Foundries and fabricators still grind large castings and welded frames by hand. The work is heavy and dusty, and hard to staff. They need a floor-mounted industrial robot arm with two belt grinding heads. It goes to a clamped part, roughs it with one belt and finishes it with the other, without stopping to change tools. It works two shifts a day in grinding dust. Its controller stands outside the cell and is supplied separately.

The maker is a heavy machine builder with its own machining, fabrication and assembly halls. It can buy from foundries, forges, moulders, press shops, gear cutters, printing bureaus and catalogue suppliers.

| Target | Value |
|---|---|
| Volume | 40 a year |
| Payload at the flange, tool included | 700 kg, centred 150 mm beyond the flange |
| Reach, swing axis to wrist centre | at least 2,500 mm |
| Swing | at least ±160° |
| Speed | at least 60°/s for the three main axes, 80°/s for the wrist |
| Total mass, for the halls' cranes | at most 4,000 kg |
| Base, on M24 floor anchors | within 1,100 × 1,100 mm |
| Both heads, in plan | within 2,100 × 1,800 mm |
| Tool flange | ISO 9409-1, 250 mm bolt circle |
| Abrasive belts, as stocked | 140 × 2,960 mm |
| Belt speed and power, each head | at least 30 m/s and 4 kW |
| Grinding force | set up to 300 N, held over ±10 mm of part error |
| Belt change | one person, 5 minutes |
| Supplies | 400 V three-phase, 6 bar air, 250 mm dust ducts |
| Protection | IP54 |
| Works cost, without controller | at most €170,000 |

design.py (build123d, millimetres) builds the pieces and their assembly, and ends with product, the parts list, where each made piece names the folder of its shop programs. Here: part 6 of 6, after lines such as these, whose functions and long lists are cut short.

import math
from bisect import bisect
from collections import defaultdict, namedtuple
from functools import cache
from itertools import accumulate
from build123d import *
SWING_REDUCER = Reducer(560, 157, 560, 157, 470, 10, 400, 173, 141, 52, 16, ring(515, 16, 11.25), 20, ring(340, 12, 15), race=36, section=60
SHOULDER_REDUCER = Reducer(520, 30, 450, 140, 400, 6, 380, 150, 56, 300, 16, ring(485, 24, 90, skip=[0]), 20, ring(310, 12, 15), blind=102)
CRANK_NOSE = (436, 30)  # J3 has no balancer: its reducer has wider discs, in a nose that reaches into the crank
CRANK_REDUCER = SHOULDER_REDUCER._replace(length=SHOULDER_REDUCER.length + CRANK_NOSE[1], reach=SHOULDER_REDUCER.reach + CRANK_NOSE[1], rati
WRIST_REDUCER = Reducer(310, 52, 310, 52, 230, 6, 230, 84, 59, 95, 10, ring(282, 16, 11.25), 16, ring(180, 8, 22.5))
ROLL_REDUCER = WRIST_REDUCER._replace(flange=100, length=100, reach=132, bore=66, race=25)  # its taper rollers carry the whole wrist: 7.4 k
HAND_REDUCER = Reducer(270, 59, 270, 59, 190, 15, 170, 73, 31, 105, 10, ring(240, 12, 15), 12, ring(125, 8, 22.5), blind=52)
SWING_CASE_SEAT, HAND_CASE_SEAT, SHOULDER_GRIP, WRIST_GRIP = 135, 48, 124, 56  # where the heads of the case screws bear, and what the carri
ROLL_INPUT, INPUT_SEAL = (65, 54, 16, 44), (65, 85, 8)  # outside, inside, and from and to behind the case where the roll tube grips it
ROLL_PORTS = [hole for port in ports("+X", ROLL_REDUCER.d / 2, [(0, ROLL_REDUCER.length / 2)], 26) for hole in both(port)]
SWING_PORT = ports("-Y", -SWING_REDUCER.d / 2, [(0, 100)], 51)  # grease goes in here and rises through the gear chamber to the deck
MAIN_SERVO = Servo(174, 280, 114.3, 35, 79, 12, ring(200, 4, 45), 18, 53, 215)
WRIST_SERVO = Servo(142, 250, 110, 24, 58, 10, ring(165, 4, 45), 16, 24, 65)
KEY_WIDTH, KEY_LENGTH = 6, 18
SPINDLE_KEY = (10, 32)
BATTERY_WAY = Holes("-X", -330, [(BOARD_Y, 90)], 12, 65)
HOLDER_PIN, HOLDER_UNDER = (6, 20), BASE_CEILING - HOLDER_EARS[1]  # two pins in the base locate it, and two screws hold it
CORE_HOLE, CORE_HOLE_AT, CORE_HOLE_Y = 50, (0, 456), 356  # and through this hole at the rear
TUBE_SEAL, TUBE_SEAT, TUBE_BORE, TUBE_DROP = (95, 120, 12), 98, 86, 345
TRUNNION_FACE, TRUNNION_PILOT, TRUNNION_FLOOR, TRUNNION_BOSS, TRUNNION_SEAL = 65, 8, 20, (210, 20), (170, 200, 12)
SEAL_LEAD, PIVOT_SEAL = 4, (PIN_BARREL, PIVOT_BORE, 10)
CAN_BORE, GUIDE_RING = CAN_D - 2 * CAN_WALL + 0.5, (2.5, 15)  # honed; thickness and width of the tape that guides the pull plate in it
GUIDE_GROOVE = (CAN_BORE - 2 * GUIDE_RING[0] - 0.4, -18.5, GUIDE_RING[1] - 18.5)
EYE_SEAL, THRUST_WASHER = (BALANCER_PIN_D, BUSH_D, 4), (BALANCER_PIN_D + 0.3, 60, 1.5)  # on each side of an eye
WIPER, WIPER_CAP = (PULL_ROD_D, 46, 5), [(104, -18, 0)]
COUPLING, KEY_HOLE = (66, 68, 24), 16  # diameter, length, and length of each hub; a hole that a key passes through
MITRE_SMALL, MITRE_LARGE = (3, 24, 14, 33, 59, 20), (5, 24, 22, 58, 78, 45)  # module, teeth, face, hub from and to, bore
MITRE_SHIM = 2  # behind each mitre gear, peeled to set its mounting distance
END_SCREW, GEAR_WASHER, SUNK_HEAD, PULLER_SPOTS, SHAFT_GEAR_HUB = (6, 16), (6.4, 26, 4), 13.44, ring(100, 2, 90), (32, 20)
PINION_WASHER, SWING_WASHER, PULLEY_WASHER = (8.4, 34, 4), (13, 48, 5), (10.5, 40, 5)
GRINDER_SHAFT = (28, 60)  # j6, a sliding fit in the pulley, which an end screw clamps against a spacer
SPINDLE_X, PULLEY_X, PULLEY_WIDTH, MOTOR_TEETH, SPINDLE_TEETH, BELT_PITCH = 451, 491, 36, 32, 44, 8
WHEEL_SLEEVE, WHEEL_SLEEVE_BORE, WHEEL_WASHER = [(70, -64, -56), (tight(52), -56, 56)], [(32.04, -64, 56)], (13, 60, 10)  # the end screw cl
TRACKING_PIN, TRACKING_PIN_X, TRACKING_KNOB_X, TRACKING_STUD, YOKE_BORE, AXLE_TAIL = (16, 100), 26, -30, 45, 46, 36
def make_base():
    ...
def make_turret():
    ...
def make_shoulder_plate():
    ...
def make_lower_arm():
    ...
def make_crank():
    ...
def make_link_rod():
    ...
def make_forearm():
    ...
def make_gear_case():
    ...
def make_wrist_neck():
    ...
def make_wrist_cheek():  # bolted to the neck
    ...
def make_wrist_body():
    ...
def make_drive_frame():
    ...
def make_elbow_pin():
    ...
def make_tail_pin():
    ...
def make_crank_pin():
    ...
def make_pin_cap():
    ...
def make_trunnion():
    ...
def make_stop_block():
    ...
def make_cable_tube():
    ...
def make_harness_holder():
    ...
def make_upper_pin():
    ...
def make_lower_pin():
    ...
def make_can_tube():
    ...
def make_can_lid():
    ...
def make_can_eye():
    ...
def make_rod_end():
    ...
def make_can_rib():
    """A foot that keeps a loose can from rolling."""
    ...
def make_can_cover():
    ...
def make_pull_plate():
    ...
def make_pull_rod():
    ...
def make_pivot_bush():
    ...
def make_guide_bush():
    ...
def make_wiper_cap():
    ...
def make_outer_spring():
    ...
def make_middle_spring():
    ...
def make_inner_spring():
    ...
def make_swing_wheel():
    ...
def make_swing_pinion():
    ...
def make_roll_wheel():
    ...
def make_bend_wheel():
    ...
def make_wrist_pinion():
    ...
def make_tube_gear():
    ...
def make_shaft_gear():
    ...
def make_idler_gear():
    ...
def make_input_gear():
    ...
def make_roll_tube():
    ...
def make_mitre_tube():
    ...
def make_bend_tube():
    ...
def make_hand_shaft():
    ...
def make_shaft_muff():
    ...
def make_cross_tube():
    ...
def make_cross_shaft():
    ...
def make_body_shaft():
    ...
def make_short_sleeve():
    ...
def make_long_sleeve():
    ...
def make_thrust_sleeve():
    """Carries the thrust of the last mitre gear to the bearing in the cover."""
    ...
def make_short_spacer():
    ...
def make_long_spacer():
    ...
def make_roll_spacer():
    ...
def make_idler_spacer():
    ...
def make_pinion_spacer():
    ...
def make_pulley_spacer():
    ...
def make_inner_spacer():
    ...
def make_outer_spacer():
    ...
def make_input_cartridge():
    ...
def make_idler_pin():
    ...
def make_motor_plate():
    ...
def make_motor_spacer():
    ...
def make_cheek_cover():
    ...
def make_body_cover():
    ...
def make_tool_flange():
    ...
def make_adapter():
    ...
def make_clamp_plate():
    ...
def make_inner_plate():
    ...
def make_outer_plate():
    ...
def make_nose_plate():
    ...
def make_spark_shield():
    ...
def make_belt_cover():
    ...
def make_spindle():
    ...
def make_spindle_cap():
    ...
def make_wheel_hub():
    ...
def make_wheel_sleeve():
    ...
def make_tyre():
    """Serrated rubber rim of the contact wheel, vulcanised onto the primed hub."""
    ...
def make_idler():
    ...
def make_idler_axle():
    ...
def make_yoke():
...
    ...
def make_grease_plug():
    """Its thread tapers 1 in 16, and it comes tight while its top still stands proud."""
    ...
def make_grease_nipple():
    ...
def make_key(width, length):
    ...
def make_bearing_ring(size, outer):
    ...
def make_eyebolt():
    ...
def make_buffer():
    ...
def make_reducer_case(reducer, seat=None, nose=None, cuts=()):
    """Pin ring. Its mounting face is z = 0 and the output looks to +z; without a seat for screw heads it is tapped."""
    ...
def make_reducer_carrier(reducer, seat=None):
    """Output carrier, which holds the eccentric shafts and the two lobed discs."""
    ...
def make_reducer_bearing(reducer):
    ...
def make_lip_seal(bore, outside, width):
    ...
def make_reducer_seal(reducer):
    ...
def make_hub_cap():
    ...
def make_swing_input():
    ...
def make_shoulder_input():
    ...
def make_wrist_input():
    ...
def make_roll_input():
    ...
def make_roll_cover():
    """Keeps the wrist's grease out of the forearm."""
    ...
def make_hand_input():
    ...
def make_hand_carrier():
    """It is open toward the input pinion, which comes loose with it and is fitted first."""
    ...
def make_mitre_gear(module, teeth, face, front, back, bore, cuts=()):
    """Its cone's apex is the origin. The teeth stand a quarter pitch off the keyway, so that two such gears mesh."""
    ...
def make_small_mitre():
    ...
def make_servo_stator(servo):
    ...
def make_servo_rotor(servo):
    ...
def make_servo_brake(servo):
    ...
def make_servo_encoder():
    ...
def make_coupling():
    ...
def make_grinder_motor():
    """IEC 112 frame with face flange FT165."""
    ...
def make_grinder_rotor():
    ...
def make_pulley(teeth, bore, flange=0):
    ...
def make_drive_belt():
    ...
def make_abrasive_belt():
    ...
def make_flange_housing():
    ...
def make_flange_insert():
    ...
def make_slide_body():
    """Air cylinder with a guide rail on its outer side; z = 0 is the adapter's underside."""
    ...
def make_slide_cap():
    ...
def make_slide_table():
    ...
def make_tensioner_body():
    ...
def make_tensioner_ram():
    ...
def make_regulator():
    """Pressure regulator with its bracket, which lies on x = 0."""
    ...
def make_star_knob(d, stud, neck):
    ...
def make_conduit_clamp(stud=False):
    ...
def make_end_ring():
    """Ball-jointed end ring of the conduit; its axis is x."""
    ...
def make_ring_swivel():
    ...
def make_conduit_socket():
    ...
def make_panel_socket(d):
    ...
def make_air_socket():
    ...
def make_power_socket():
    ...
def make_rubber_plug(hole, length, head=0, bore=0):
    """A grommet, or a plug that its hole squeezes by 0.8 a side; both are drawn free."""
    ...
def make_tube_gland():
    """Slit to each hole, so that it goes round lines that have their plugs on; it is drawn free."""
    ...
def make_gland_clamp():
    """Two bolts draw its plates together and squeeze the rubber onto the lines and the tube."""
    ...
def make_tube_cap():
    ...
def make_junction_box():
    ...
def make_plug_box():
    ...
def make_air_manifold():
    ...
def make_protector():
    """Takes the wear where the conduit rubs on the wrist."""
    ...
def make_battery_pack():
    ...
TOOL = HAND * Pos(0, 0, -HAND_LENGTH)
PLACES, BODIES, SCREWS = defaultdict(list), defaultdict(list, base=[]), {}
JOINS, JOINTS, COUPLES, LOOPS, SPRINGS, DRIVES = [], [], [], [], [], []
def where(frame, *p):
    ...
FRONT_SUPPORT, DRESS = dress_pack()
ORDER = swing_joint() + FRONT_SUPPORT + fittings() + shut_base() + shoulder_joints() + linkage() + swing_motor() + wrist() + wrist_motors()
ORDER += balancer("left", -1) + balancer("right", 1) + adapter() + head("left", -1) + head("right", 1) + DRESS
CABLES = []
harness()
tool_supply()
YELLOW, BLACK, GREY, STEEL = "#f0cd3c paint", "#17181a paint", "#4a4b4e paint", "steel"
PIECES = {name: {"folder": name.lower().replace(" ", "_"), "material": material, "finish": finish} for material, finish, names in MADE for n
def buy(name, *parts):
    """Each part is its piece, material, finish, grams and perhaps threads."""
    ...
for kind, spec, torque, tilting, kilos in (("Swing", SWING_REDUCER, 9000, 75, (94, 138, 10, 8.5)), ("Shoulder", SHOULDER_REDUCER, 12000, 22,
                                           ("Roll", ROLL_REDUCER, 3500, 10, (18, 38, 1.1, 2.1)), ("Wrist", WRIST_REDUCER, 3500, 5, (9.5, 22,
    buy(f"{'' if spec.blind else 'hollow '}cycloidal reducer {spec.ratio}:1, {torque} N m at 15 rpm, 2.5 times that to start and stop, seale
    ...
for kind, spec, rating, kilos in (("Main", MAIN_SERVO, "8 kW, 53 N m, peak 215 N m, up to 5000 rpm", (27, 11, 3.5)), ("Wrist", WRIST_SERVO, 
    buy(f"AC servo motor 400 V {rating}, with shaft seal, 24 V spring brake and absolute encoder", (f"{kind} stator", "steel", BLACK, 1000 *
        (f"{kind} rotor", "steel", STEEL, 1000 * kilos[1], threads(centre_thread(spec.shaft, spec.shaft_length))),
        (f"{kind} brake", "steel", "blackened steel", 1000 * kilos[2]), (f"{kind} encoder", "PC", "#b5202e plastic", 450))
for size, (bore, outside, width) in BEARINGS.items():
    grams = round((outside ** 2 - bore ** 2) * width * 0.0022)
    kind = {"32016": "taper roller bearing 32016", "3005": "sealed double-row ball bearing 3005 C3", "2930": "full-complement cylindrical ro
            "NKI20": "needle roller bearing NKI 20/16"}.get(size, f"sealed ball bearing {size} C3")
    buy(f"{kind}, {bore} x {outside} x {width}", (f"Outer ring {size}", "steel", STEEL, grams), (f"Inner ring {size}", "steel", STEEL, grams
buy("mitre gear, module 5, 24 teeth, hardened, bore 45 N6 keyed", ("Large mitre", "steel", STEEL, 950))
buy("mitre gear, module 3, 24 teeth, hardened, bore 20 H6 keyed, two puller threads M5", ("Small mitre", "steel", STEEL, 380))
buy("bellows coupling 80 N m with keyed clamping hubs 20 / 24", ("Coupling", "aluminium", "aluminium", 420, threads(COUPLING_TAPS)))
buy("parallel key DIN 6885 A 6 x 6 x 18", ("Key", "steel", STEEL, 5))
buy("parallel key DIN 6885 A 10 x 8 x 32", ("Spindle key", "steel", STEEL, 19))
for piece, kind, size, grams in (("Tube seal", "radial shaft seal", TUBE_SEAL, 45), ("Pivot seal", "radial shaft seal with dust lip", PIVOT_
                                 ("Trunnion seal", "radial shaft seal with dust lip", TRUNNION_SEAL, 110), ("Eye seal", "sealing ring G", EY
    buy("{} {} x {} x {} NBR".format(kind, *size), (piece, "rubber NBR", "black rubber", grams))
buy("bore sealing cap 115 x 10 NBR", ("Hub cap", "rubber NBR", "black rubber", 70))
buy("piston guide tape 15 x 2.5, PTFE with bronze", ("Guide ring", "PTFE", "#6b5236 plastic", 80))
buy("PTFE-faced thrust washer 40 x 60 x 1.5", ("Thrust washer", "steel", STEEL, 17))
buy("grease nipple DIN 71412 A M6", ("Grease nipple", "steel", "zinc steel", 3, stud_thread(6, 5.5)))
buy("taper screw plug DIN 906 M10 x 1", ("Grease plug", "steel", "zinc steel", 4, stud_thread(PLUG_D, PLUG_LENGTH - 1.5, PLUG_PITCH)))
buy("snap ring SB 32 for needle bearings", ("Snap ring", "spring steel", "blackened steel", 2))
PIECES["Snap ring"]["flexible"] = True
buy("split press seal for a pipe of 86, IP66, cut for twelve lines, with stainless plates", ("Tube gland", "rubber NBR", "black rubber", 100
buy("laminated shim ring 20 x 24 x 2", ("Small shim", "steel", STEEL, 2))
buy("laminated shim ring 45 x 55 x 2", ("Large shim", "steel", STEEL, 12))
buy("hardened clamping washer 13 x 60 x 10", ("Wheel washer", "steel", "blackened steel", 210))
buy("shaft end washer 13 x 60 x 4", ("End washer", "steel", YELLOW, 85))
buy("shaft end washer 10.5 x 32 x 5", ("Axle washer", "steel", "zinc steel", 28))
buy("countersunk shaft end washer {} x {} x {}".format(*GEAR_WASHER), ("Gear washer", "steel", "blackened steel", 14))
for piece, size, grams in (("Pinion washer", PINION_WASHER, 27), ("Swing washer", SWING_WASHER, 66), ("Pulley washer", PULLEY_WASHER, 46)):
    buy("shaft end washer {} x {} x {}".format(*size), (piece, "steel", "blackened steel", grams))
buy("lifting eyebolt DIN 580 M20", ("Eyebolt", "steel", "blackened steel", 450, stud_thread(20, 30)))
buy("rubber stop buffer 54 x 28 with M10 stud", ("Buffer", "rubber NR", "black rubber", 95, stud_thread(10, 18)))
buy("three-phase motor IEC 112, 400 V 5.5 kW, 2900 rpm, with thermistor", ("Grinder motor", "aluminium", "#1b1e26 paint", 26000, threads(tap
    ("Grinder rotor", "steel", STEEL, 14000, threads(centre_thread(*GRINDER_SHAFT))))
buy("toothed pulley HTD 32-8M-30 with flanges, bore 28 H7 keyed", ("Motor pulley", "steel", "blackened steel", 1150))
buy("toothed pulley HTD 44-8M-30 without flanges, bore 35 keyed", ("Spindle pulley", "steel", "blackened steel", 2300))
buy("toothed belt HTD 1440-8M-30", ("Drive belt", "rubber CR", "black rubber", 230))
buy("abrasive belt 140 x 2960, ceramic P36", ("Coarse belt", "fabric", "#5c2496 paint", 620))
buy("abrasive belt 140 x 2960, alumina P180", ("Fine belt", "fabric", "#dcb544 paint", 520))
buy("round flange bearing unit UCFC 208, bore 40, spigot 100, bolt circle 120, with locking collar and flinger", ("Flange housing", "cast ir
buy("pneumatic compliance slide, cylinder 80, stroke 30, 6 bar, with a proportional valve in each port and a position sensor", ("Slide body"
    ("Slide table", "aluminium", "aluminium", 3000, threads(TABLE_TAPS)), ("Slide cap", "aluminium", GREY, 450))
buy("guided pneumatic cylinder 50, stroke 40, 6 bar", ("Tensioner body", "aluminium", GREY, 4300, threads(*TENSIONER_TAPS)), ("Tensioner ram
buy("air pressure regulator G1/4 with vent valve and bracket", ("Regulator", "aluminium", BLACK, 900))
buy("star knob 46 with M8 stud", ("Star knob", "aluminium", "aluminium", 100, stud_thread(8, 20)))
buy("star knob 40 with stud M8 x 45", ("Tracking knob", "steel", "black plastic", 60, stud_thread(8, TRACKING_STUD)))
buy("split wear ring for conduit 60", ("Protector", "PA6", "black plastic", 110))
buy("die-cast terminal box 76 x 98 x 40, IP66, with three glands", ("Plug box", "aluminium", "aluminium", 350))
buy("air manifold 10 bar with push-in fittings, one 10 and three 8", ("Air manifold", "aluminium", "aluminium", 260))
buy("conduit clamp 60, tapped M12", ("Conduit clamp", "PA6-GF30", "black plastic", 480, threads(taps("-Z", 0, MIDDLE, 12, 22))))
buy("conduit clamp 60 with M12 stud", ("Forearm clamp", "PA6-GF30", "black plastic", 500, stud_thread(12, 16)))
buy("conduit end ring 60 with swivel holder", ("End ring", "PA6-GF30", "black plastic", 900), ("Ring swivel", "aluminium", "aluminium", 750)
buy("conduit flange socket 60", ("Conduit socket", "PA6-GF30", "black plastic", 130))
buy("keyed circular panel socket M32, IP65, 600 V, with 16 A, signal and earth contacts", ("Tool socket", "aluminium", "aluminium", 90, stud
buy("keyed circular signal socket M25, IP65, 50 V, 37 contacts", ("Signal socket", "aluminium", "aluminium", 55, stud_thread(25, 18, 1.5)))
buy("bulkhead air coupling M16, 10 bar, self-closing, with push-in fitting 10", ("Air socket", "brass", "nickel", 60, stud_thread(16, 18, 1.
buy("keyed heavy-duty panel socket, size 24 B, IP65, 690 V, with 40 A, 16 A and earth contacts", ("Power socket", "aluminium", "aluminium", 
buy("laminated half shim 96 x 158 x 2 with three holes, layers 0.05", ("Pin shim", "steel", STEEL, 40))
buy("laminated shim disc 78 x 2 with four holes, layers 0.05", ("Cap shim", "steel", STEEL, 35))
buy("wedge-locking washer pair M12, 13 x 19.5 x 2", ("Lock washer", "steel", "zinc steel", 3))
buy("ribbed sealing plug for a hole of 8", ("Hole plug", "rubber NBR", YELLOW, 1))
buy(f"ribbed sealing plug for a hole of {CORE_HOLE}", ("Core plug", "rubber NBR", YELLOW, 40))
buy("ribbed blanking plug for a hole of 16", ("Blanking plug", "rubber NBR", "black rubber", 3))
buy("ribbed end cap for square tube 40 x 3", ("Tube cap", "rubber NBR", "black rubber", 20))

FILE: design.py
for piece, hole, grams in (("Tube grommet", TUBE_BORE, 10), ("Arm grommet", 48, 22), ("Battery grommet", BATTERY_WAY.d, 8)):
    buy(f"cable grommet for a hole of {hole}", (piece, "rubber NBR", "black rubber", grams))
for size in (16, 25, 32):
    buy(f"lock nut M{size} x 1.5", (f"Socket nut M{size}", "brass", "nickel", size // 2, [{"male": False, "d": size, "pitch": 1.5, "from": [0, 0, 0], "to": [0, 0, 5]}]))
buy("die-cast junction box 100 x 92 x 98, IP66, with gasketed lid, terminals and eight glands", ("Junction box", "aluminium", YELLOW, 1100))
buy("battery pack, four alkaline D cells, 6 V", ("Battery pack", "steel", "#25282c plastic", 580))
PIECES |= {piece: {"bought": f"ISO4762 M{d}x{length}", "finish": "blackened steel"} for piece, (d, length) in SCREWS.items()}
PIECES |= {piece: {"bought": name} for piece, name in (("Stud M20", "ROD M20x60"), ("Stud M12", "ROD M12x38"), ("Sunk screw", "ISO10642 M6x16"), ("Nut M6", "ISO4032 M6"), ("Washer M6", "ISO7089 M6"),
                                                     ("Nut M4", "ISO4032 M4"), ("Nut M8", "ISO4032 M8"), ("Small dowel", "ISO2338 8x24"), ("Tracking pin", "ISO2338 16x100"), ("Holder pin", "ISO2338 6x20"),
                                                     ("Washer M8", "ISO7089 M8"), ("Washer M10", "ISO7089 M10"), ("Dowel", "ISO2338 12x36"), ("Tapping screw", "TAPPING 2.9x9.5"))}


def copies(piece, shape):
    return [place * shape for place in PLACES[piece]]


if __name__ == "__main__":
    assembly = Compound(children=[
        *copies("Front bracket", make_front_bracket()),  # Front bracket
        *copies("Left bracket", make_left_bracket()),  # Left bracket
        *copies("Side bracket", make_side_bracket()),  # Side bracket
        *copies("Clamp shelf", make_clamp_shelf()),  # Clamp shelf
        *copies("Riser block", make_riser_block()),  # Riser block
        *copies("Riser", make_riser()),  # Riser
        *copies("Turret", make_turret()),  # Turret
        *copies("Swing wheel", make_swing_wheel()),  # Swing wheel
        *copies("Base", make_base()),  # Base
        *copies("Cable tube", make_cable_tube()),  # Cable tube
        *copies("Stop block", make_stop_block()),  # Stop block
        *copies("Socket panel", make_socket_panel()),  # Socket panel
        *copies("Battery box", make_battery_box()),  # Battery box
        *copies("Backup board", make_backup_board()),  # Backup board
        *copies("Battery lid", make_battery_lid()),  # Battery lid
        *copies("Crank", make_crank()),  # Crank
        *copies("Lower arm", make_lower_arm()),  # Lower arm
        *copies("Shoulder plate", make_shoulder_plate()),  # Shoulder plate
        *copies("Lower pin", make_lower_pin()),  # Lower pin
        *copies("Link rod", make_link_rod()),  # Link rod
        *copies("Forearm", make_forearm()),  # Forearm
        *copies("Elbow pin", make_elbow_pin()),  # Elbow pin
        *copies("Tail pin", make_tail_pin()),  # Tail pin
        *copies("Upper pin", make_upper_pin()),  # Upper pin
        *copies("Crank pin", make_crank_pin()),  # Crank pin
        *copies("Pin cap", make_pin_cap()),  # Pin cap
        *copies("Swing pinion", make_swing_pinion()),  # Swing pinion
        *copies("Wrist neck", make_wrist_neck()),  # Wrist neck
        *copies("Cross tube", make_cross_tube()),  # Cross tube
        *copies("Cross shaft", make_cross_shaft()),  # Cross shaft
        *copies("Long sleeve", make_long_sleeve()),  # Long sleeve
        *copies("Bend tube", make_bend_tube()),  # Bend tube
        *copies("Hand shaft", make_hand_shaft()),  # Hand shaft
        *copies("Mitre tube", make_mitre_tube()),  # Mitre tube
        *copies("Shaft muff", make_shaft_muff()),  # Shaft muff
        *copies("Short sleeve", make_short_sleeve()),  # Short sleeve
        *copies("Roll tube", make_roll_tube()),  # Roll tube
        *copies("Wrist cheek", make_wrist_cheek()),  # Wrist cheek
        *copies("Wrist body", make_wrist_body()),  # Wrist body
        *copies("Tool flange", make_tool_flange()),  # Tool flange
        *copies("Body shaft", make_body_shaft()),  # Body shaft
        *copies("Thrust sleeve", make_thrust_sleeve()),  # Thrust sleeve
        *copies("Body cover", make_body_cover()),  # Body cover
        *copies("Input gear", make_input_gear()),  # Input gear
        *copies("Tube gear", make_tube_gear()),  # Tube gear
        *copies("Idler pin", make_idler_pin()),  # Idler pin
        *copies("Idler gear", make_idler_gear()),  # Idler gear
        *copies("Shaft gear", make_shaft_gear()),  # Shaft gear
        *copies("Cheek cover", make_cheek_cover()),  # Cheek cover
        *copies("Gear case", make_gear_case()),  # Gear case
        *copies("Roll wheel", make_roll_wheel()),  # Roll wheel
        *copies("Wrist pinion", make_wrist_pinion()),  # Wrist pinion
        *copies("Bend wheel", make_bend_wheel()),  # Bend wheel
        *copies("Motor plate", make_motor_plate()),  # Motor plate
        *copies("Motor spacer", make_motor_spacer()),  # Motor spacer
        *copies("Can tube", make_can_tube()),  # Can tube
        *copies("Can lid", make_can_lid()),  # Can lid
        *copies("Can eye", make_can_eye()),  # Can eye
        *copies("Can rib", make_can_rib()),  # Can rib
        *copies("Pivot bush", make_pivot_bush()),  # Pivot bush
        *copies("Pull rod", make_pull_rod()),  # Pull rod
        *copies("Pull plate", make_pull_plate()),  # Pull plate
        *copies("Outer spring", make_outer_spring()),  # Outer spring
        *copies("Middle spring", make_middle_spring()),  # Middle spring
        *copies("Inner spring", make_inner_spring()),  # Inner spring
        *copies("Can cover", make_can_cover()),  # Can cover
        *copies("Guide bush", make_guide_bush()),  # Guide bush
        *copies("Rod end", make_rod_end()),  # Rod end
        *copies("Adapter", make_adapter()),  # Adapter
        *copies("Post block", make_post_block()),  # Post block
        *copies("Conduit post", make_conduit_post()),  # Conduit post
        *copies("Clamp plate", make_clamp_plate()),  # Clamp plate
        *copies("Inner plate", make_inner_plate()),  # Inner plate
        *copies("Drive frame", make_drive_frame()),  # Drive frame
        *copies("Spindle cap", make_spindle_cap()),  # Spindle cap
        *copies("Spindle", make_spindle()),  # Spindle
        *copies("Nose plate", make_nose_plate()),  # Nose plate
        *copies("Spark shield", make_spark_shield()),  # Spark shield
        *copies("Outer plate", make_outer_plate()),  # Outer plate
        *copies("Guard side", make_guard_side()),  # Guard side
        *copies("Guard band", make_guard_band()),  # Guard band
        *copies("Door post", make_door_post()),  # Door post
        *copies("Left hood", make_left_hood()),  # Left hood
        *copies("Spout", make_spout()),  # Spout
        *copies("Yoke", make_yoke()),  # Yoke
        *copies("Idler axle", make_idler_axle()),  # Idler axle
        *copies("Idler", make_idler()),  # Idler
        *copies("Wheel hub", make_wheel_hub()),  # Wheel hub
        *copies("Tyre", make_tyre()),  # Tyre
        *copies("Guard stay", make_guard_stay()),  # Guard stay
        *copies("Guard bar", make_guard_bar()),  # Guard bar
        *copies("Guard door", make_guard_door()),  # Guard door
        *copies("Right hood", make_right_hood()),  # Right hood
        *copies("Hood tab", make_hood_tab()),  # Hood tab
        *copies("Wheel sleeve", make_wheel_sleeve()),  # Wheel sleeve
        *copies("Wiper cap", make_wiper_cap()),  # Wiper cap
        *copies("Short spacer", make_short_spacer()),  # Short spacer
        *copies("Long spacer", make_long_spacer()),  # Long spacer
        *copies("Roll spacer", make_roll_spacer()),  # Roll spacer
        *copies("Idler spacer", make_idler_spacer()),  # Idler spacer
        *copies("Pinion spacer", make_pinion_spacer()),  # Pinion spacer
        *copies("Pulley spacer", make_pulley_spacer()),  # Pulley spacer
        *copies("Inner spacer", make_inner_spacer()),  # Inner spacer
        *copies("Outer spacer", make_outer_spacer()),  # Outer spacer
        *copies("Input cartridge", make_input_cartridge()),  # Input cartridge
        *copies("Trunnion", make_trunnion()),  # Trunnion
        *copies("Saddle cover", make_saddle_cover()),  # Saddle cover
        *copies("Base cover", make_base_cover()),  # Base cover
        *copies("Base gasket", make_base_gasket()),  # Base gasket
        *copies("Panel gasket", make_panel_gasket()),  # Panel gasket
        *copies("Belt cover", make_belt_cover()),  # Belt cover
        *copies("Harness holder", make_harness_holder()),  # Harness holder
        *copies("Conduit clamp", make_conduit_clamp()),  # Conduit clamp
        *copies("Washer M8", make_ring(8.4, 16, 1.6)),  # Washer M8
        *copies("Tube cap", make_tube_cap()),  # Tube cap
        *copies("Junction box", make_junction_box()),  # Junction box
        *copies("Forearm clamp", make_conduit_clamp(stud=True)),  # Forearm clamp
        *copies("Swing case", make_reducer_case(SWING_REDUCER, SWING_CASE_SEAT, cuts=SWING_PORT)),  # Swing case
        *copies("Swing carrier", make_reducer_carrier(SWING_REDUCER)),  # Swing carrier
        *copies("Swing input", make_swing_input()),  # Swing input
        *copies("Swing seal", make_reducer_seal(SWING_REDUCER)),  # Swing seal
        *copies("Swing main bearing", make_reducer_bearing(SWING_REDUCER)),  # Swing main bearing
        *copies("Hole plug", make_rubber_plug(8, 10)),  # Hole plug
        *copies("Tube seal", make_lip_seal(*TUBE_SEAL)),  # Tube seal
        *copies("Eyebolt", make_eyebolt()),  # Eyebolt
        *copies("Tube grommet", make_rubber_plug(TUBE_BORE, 10, 92, 83)),  # Tube grommet
        *copies("Buffer", make_buffer()),  # Buffer
        *copies("Grease plug", make_grease_plug()),  # Grease plug
        *copies("Conduit socket", make_conduit_socket()),  # Conduit socket
        *copies("Signal socket", make_panel_socket(25)),  # Signal socket
        *copies("Tool socket", make_panel_socket(32)),  # Tool socket
        *copies("Air socket", make_air_socket()),  # Air socket
        *copies("Socket nut M16", make_nut(16, 20, 5)),  # Socket nut M16
        *copies("Socket nut M25", make_nut(25, 30, 5)),  # Socket nut M25
        *copies("Socket nut M32", make_nut(32, 38, 5)),  # Socket nut M32
        *copies("Power socket", make_power_socket()),  # Power socket
        *copies("Nut M4", make_nut(4, 7, 3.2)),  # Nut M4
        *copies("Battery grommet", make_ring(4.4, BATTERY_WAY.d + 0.4, 60)),  # Battery grommet
        *copies("Tapping screw", make_tapping_screw()),  # Tapping screw
        *copies("Battery pack", make_battery_pack()),  # Battery pack
        *copies("Washer M6", make_ring(6.4, 12, 1.6)),  # Washer M6
        *copies("Shoulder case", make_reducer_case(SHOULDER_REDUCER, SHOULDER_REDUCER.flange)),  # Shoulder case
        *copies("Shoulder carrier", make_reducer_carrier(SHOULDER_REDUCER, SHOULDER_REDUCER.reach - SHOULDER_GRIP)),  # Shoulder carrier
        *copies("Shoulder input", make_shoulder_input()),  # Shoulder input
        *copies("Shoulder seal", make_reducer_seal(SHOULDER_REDUCER)),  # Shoulder seal
        *copies("Shoulder main bearing", make_reducer_bearing(SHOULDER_REDUCER)),  # Shoulder main bearing
        *copies("Crank case", make_reducer_case(CRANK_REDUCER, CRANK_REDUCER.flange, CRANK_NOSE)),  # Crank case
        *copies("Crank carrier", make_reducer_carrier(CRANK_REDUCER, CRANK_REDUCER.reach - SHOULDER_GRIP)),  # Crank carrier
        *copies("Crank input", make_shoulder_input()),  # Crank input
        *copies("Crank seal", make_reducer_seal(CRANK_REDUCER)),  # Crank seal
        *copies("Crank main bearing", make_reducer_bearing(CRANK_REDUCER)),  # Crank main bearing
        *copies("Main stator", make_servo_stator(MAIN_SERVO)),  # Main stator
        *copies("Main rotor", make_servo_rotor(MAIN_SERVO)),  # Main rotor
        *copies("Main brake", make_servo_brake(MAIN_SERVO)),  # Main brake
        *copies("Main encoder", make_servo_encoder()),  # Main encoder
        *copies("Outer ring 32016", make_bearing_ring("32016", True)),  # Outer ring 32016
        *copies("Inner ring 32016", make_bearing_ring("32016", False)),  # Inner ring 32016
        *copies("Pin shim", make_pin_shim()),  # Pin shim
        *copies("Arm grommet", make_rubber_plug(48, 34, bore=40)),  # Arm grommet
        *copies("Outer ring 6009", make_bearing_ring("6009", True)),  # Outer ring 6009
        *copies("Inner ring 6009", make_bearing_ring("6009", False)),  # Inner ring 6009
        *copies("Key", make_key(KEY_WIDTH, KEY_LENGTH)),  # Key
        *copies("Large mitre", make_mitre_gear(*MITRE_LARGE)),  # Large mitre
        *copies("Outer ring 6804", make_bearing_ring("6804", True)),  # Outer ring 6804
        *copies("Inner ring 6804", make_bearing_ring("6804", False)),  # Inner ring 6804
        *copies("Small mitre", make_small_mitre()),  # Small mitre
        *copies("Wrist case", make_reducer_case(WRIST_REDUCER)),  # Wrist case
        *copies("Wrist carrier", make_reducer_carrier(WRIST_REDUCER, WRIST_REDUCER.reach - WRIST_GRIP)),  # Wrist carrier
        *copies("Wrist input", make_wrist_input()),  # Wrist input
        *copies("Wrist seal", make_reducer_seal(WRIST_REDUCER)),  # Wrist seal
        *copies("Wrist main bearing", make_reducer_bearing(WRIST_REDUCER)),  # Wrist main bearing
        *copies("Roll case", make_reducer_case(ROLL_REDUCER, cuts=ROLL_PORTS)),  # Roll case
        *copies("Roll carrier", make_reducer_carrier(ROLL_REDUCER, ROLL_REDUCER.reach - WRIST_GRIP)),  # Roll carrier
        *copies("Roll input", make_roll_input()),  # Roll input
        *copies("Roll seal", make_reducer_seal(ROLL_REDUCER)),  # Roll seal
        *copies("Roll main bearing", make_reducer_bearing(ROLL_REDUCER)),  # Roll main bearing
        *copies("Roll cover", make_roll_cover()),  # Roll cover
        *copies("Input seal", make_lip_seal(*INPUT_SEAL)),  # Input seal
        *copies("Outer ring 6809", make_bearing_ring("6809", True)),  # Outer ring 6809
        *copies("Inner ring 6809", make_bearing_ring("6809", False)),  # Inner ring 6809
        *copies("Dowel", make_dowel(12, 36)),  # Dowel
        *copies("Hand case", make_reducer_case(HAND_REDUCER, HAND_CASE_SEAT)),  # Hand case
        *copies("Hand carrier", make_hand_carrier()),  # Hand carrier
        *copies("Hand input", make_hand_input()),  # Hand input
        *copies("Hand seal", make_reducer_seal(HAND_REDUCER)),  # Hand seal
        *copies("Hand main bearing", make_reducer_bearing(HAND_REDUCER)),  # Hand main bearing
        *copies("Outer ring 6204", make_bearing_ring("6204", True)),  # Outer ring 6204
        *copies("Inner ring 6204", make_bearing_ring("6204", False)),  # Inner ring 6204
        *copies("Outer ring 6014", make_bearing_ring("6014", True)),  # Outer ring 6014
        *copies("Inner ring 6014", make_bearing_ring("6014", False)),  # Inner ring 6014
        *copies("Wrist stator", make_servo_stator(WRIST_SERVO)),  # Wrist stator
        *copies("Wrist rotor", make_servo_rotor(WRIST_SERVO)),  # Wrist rotor
        *copies("Wrist brake", make_servo_brake(WRIST_SERVO)),  # Wrist brake
        *copies("Wrist encoder", make_servo_encoder()),  # Wrist encoder
        *copies("Coupling", make_coupling()),  # Coupling
        *copies("Stud M20", make_stud(20, 60)),  # Stud M20
        *copies("End washer", make_ring(13, 60, 4)),  # End washer
        *copies("Stud M12", make_stud(12, 38)),  # Stud M12
        *copies("Ring swivel", make_ring_swivel()),  # Ring swivel
        *copies("End ring", make_end_ring()),  # End ring
        *copies("Slide body", make_slide_body()),  # Slide body
        *copies("Slide table", make_slide_table()),  # Slide table
        *copies("Slide cap", make_slide_cap()),  # Slide cap
        *copies("Grinder motor", make_grinder_motor()),  # Grinder motor
        *copies("Grinder rotor", make_grinder_rotor()),  # Grinder rotor
        *copies("Washer M10", make_ring(10.5, 20, 2)),  # Washer M10
        *copies("Outer ring 6205", make_bearing_ring("6205", True)),  # Outer ring 6205
        *copies("Inner ring 6205", make_bearing_ring("6205", False)),  # Inner ring 6205
        *copies("Spindle key", make_key(*SPINDLE_KEY)),  # Spindle key
        *copies("Spindle pulley", make_pulley(SPINDLE_TEETH, 35)),  # Spindle pulley
        *copies("Motor pulley", make_pulley(MOTOR_TEETH, GRINDER_SHAFT[0], 2)),  # Motor pulley
        *copies("Drive belt", make_drive_belt()),  # Drive belt
        *copies("Blanking plug", make_rubber_plug(KEY_HOLE, 10, 22)),  # Blanking plug
        *copies("Tensioner body", make_tensioner_body()),  # Tensioner body
        *copies("Tensioner ram", make_tensioner_ram()),  # Tensioner ram
        *copies("Axle washer", make_ring(10.5, 32, 5)),  # Axle washer
        *copies("Flange housing", make_flange_housing()),  # Flange housing
        *copies("Flange insert", make_flange_insert()),  # Flange insert
        *copies("Lock washer", make_ring(13, 19.5, 2)),  # Lock washer
        *copies("Coarse belt", make_abrasive_belt()),  # Coarse belt
        *copies("Nut M6", make_nut(6, 10, 5.2)),  # Nut M6
        *copies("Star knob", make_star_knob(46, 20, 45)),  # Star knob
        *copies("Regulator", make_regulator()),  # Regulator
        *copies("Fine belt", make_abrasive_belt()),  # Fine belt
        *copies("Outer ring 3005", make_bearing_ring("3005", True)),  # Outer ring 3005
        *copies("Inner ring 3005", make_bearing_ring("3005", False)),  # Inner ring 3005
        *copies("Small shim", make_ring(20.1, 24, MITRE_SHIM)),  # Small shim
        *copies("Large shim", make_ring(45.1, 55, MITRE_SHIM)),  # Large shim
        *copies("Small dowel", make_dowel(8, 24)),  # Small dowel
        *copies("Holder pin", make_dowel(*HOLDER_PIN)),  # Holder pin
        *copies("Pivot seal", make_lip_seal(*PIVOT_SEAL)),  # Pivot seal
        *copies("Hub cap", make_hub_cap()),  # Hub cap
        *copies("Grease nipple", make_grease_nipple()),  # Grease nipple
        *copies("Eye seal", make_lip_seal(*EYE_SEAL)),  # Eye seal
        *copies("Rod wiper", make_lip_seal(*WIPER)),  # Rod wiper
        *copies("Thrust washer", make_ring(*THRUST_WASHER)),  # Thrust washer
        *copies("Guide ring", make_ring(GUIDE_GROOVE[0], GUIDE_GROOVE[0] + 2 * GUIDE_RING[0], GUIDE_RING[1])),  # Guide ring
        *copies("Wheel washer", make_ring(*WHEEL_WASHER)),  # Wheel washer
        *copies("Tracking pin", make_dowel(*TRACKING_PIN)),  # Tracking pin
        *copies("Tracking knob", make_star_knob(40, TRACKING_STUD, 10)),  # Tracking knob
        *copies("Nut M8", make_nut(8, 13, 6.8)),  # Nut M8
        *copies("Plug box", make_plug_box()),  # Plug box
        *copies("Air manifold", make_air_manifold()),  # Air manifold
        *copies("Protector", make_protector()),  # Protector
        *copies("Tube gland", make_tube_gland()),  # Tube gland
        *copies("Gland clamp", make_gland_clamp()),  # Gland clamp
        *copies("Cap shim", make_cap_shim()),  # Cap shim
        *copies("Gear washer", make_gear_washer()),  # Gear washer
        *copies("Core plug", make_rubber_plug(CORE_HOLE, 16, CORE_HOLE + 10)),  # Core plug
        *copies("Trunnion seal", make_lip_seal(*TRUNNION_SEAL)),  # Trunnion seal
        *copies("Snap ring", make_snap_ring()),  # Snap ring
        *copies("Pinion washer", make_ring(*PINION_WASHER)),  # Pinion washer
        *copies("Swing washer", make_ring(*SWING_WASHER)),  # Swing washer
        *copies("Pulley washer", make_ring(*PULLEY_WASHER)),  # Pulley washer
        *copies("Outer ring 2930", make_bearing_ring("2930", True)),  # Outer ring 2930
        *copies("Inner ring 2930", make_bearing_ring("2930", False)),  # Inner ring 2930
        *copies("Outer ring 6822", make_bearing_ring("6822", True)),  # Outer ring 6822
        *copies("Inner ring 6822", make_bearing_ring("6822", False)),  # Inner ring 6822
        *copies("Outer ring 6006", make_bearing_ring("6006", True)),  # Outer ring 6006
        *copies("Inner ring 6006", make_bearing_ring("6006", False)),  # Inner ring 6006
        *copies("Outer ring NKI20", make_bearing_ring("NKI20", True)),  # Outer ring NKI20
        *copies("Inner ring NKI20", make_bearing_ring("NKI20", False)),  # Inner ring NKI20
        *copies("Sunk screw", make_sunk_screw(*END_SCREW)),  # Sunk screw
        *copies("Screw M4x12", make_cap_screw(4, 12)),  # Screw M4x12
        *copies("Screw M6x12", make_cap_screw(6, 12)),  # Screw M6x12
        *copies("Screw M6x16", make_cap_screw(6, 16)),  # Screw M6x16

        *copies("Screw M6x20", make_cap_screw(6, 20)),  # Screw M6x20
        *copies("Screw M6x25", make_cap_screw(6, 25)),  # Screw M6x25
        *copies("Screw M6x30", make_cap_screw(6, 30)),  # Screw M6x30
        *copies("Screw M8x16", make_cap_screw(8, 16)),  # Screw M8x16
        *copies("Screw M8x20", make_cap_screw(8, 20)),  # Screw M8x20
        *copies("Screw M8x25", make_cap_screw(8, 25)),  # Screw M8x25
        *copies("Screw M8x30", make_cap_screw(8, 30)),  # Screw M8x30
        *copies("Screw M8x40", make_cap_screw(8, 40)),  # Screw M8x40
        *copies("Screw M8x80", make_cap_screw(8, 80)),  # Screw M8x80
        *copies("Screw M10x20", make_cap_screw(10, 20)),  # Screw M10x20
        *copies("Screw M10x25", make_cap_screw(10, 25)),  # Screw M10x25
        *copies("Screw M10x30", make_cap_screw(10, 30)),  # Screw M10x30
        *copies("Screw M10x40", make_cap_screw(10, 40)),  # Screw M10x40
        *copies("Screw M10x65", make_cap_screw(10, 65)),  # Screw M10x65
        *copies("Screw M10x70", make_cap_screw(10, 70)),  # Screw M10x70
        *copies("Screw M10x100", make_cap_screw(10, 100)),  # Screw M10x100
        *copies("Screw M10x160", make_cap_screw(10, 160)),  # Screw M10x160
        *copies("Screw M12x25", make_cap_screw(12, 25)),  # Screw M12x25
        *copies("Screw M12x30", make_cap_screw(12, 30)),  # Screw M12x30
        *copies("Screw M12x35", make_cap_screw(12, 35)),  # Screw M12x35
        *copies("Screw M12x40", make_cap_screw(12, 40)),  # Screw M12x40
        *copies("Screw M12x55", make_cap_screw(12, 55)),  # Screw M12x55
        *copies("Screw M12x65", make_cap_screw(12, 65)),  # Screw M12x65
        *copies("Screw M12x100", make_cap_screw(12, 100)),  # Screw M12x100
        *copies("Screw M16x80", make_cap_screw(16, 80)),  # Screw M16x80
        *copies("Screw M16x160", make_cap_screw(16, 160)),  # Screw M16x160
        *copies("Screw M20x40", make_cap_screw(20, 40)),  # Screw M20x40
        *copies("Screw M20x70", make_cap_screw(20, 70)),  # Screw M20x70
        *copies("Screw M20x90", make_cap_screw(20, 90)),  # Screw M20x90
        *copies("Screw M20x110", make_cap_screw(20, 110)),  # Screw M20x110
        *copies("Screw M20x150", make_cap_screw(20, 150)),  # Screw M20x150
    ])

    product = {
        "name": "Dual-head belt grinding robot",
        "yearly": 40,
        "pieces": PIECES, "bodies": BODIES, "joins": JOINS, "joints": JOINTS, "loops": LOOPS, "couples": COUPLES, "springs": SPRINGS, "drives": DRIVES, "order": ORDER,
        # At full reach the tool asks 7.7 kN m of J2 beyond the balancers, 11 of J3 and 2.2 of J5; 700 kg in its place, at the rated wrist moment, ask 10.8, 15.8 and 3.5.
        "tools": [{"on": "Tool flange-1", "at": where(TOOL, 0, 0, 0), "payload_kg": 700}],
        # Rails, all from the controller's cabinet through the three unlike sockets on the base:
        #   power socket: 400 V three-phase from six servo amplifiers, and 24 V 1.2 A from the brake outputs to each brake. Each main motor takes 27 A, 110 A peak,
        #   on its own cable of 4 x 6 + 2 x 1 mm2; each wrist motor 30 A peak, on the trunk of 12 x 1.5 + 6 x 1 mm2 and a lead of 4 x 1.5 + 2 x 1 from the junction box;
        #   signal socket: 5 V 0.3 A and the serial line of each amplifier to its encoder;
        #   tool socket: for each head 400 V 11 A from an inverter to the grinding motor with its shaft fan, and 24 V 0.5 A and the signals of the slide's valves,
        #   its sensor and the motor's thermistor, on a hybrid cable of 4 x 2.5 + 8 x 0.5 mm2 to the head's plug box.
        # 6 bar from the shop's service unit enter at two couplings on the base; a hose of 10 leads to each head's manifold, which feeds slide and tensioner.
        # The ten cables and two hoses that pass J1 are robot torsion types with PUR jackets, rated for +-360 degrees a metre.
        # The cabinet's breakers guard each rail. Every motor cable has an earth core, and the base has an earth screw of its own.
        # 6 V 1 mA from the battery on the base, through the backup board's fuse and diode, keeps the encoders' counts.
        # The two-channel stop buttons of cabinet and pendant cut amplifiers, inverters and brake outputs.
        "cables": CABLES,
        "show": [{"move": {"J1": -25, "J2": 45, "J3": -40, "J5": 70, "left spindle": 720, "right spindle": 720}, "seconds": 1.5},
                 {"move": {"J1": 15, "J4": 15, "left float": 12, "left spindle": 2160, "right spindle": 2160}, "seconds": 1.2, "steady": True},
                 {"move": {"J4": -15, "J6": 90, "left float": 0, "left spindle": 2880, "right spindle": 2880}, "seconds": 1.2},
                 {"move": {"J1": -20, "J2": 55, "J3": -35, "right float": 12, "left spindle": 4320, "right spindle": 4320}, "seconds": 1.2, "steady": True},
                 {"move": {"J4": 0, "J6": 0, "right float": 0}, "seconds": 1},
                 {"move": {"J1": 0, "J2": 0, "J3": 0, "J5": 0}, "seconds": 1.5}],
        "stands": False, "mounted": ["Base-1"],
        # 2800 kg for the arm; the 450 kg of the tool are an estimate.
        "spec": {"grams": 3250000, "volts": 400, "ip": 54},
    }
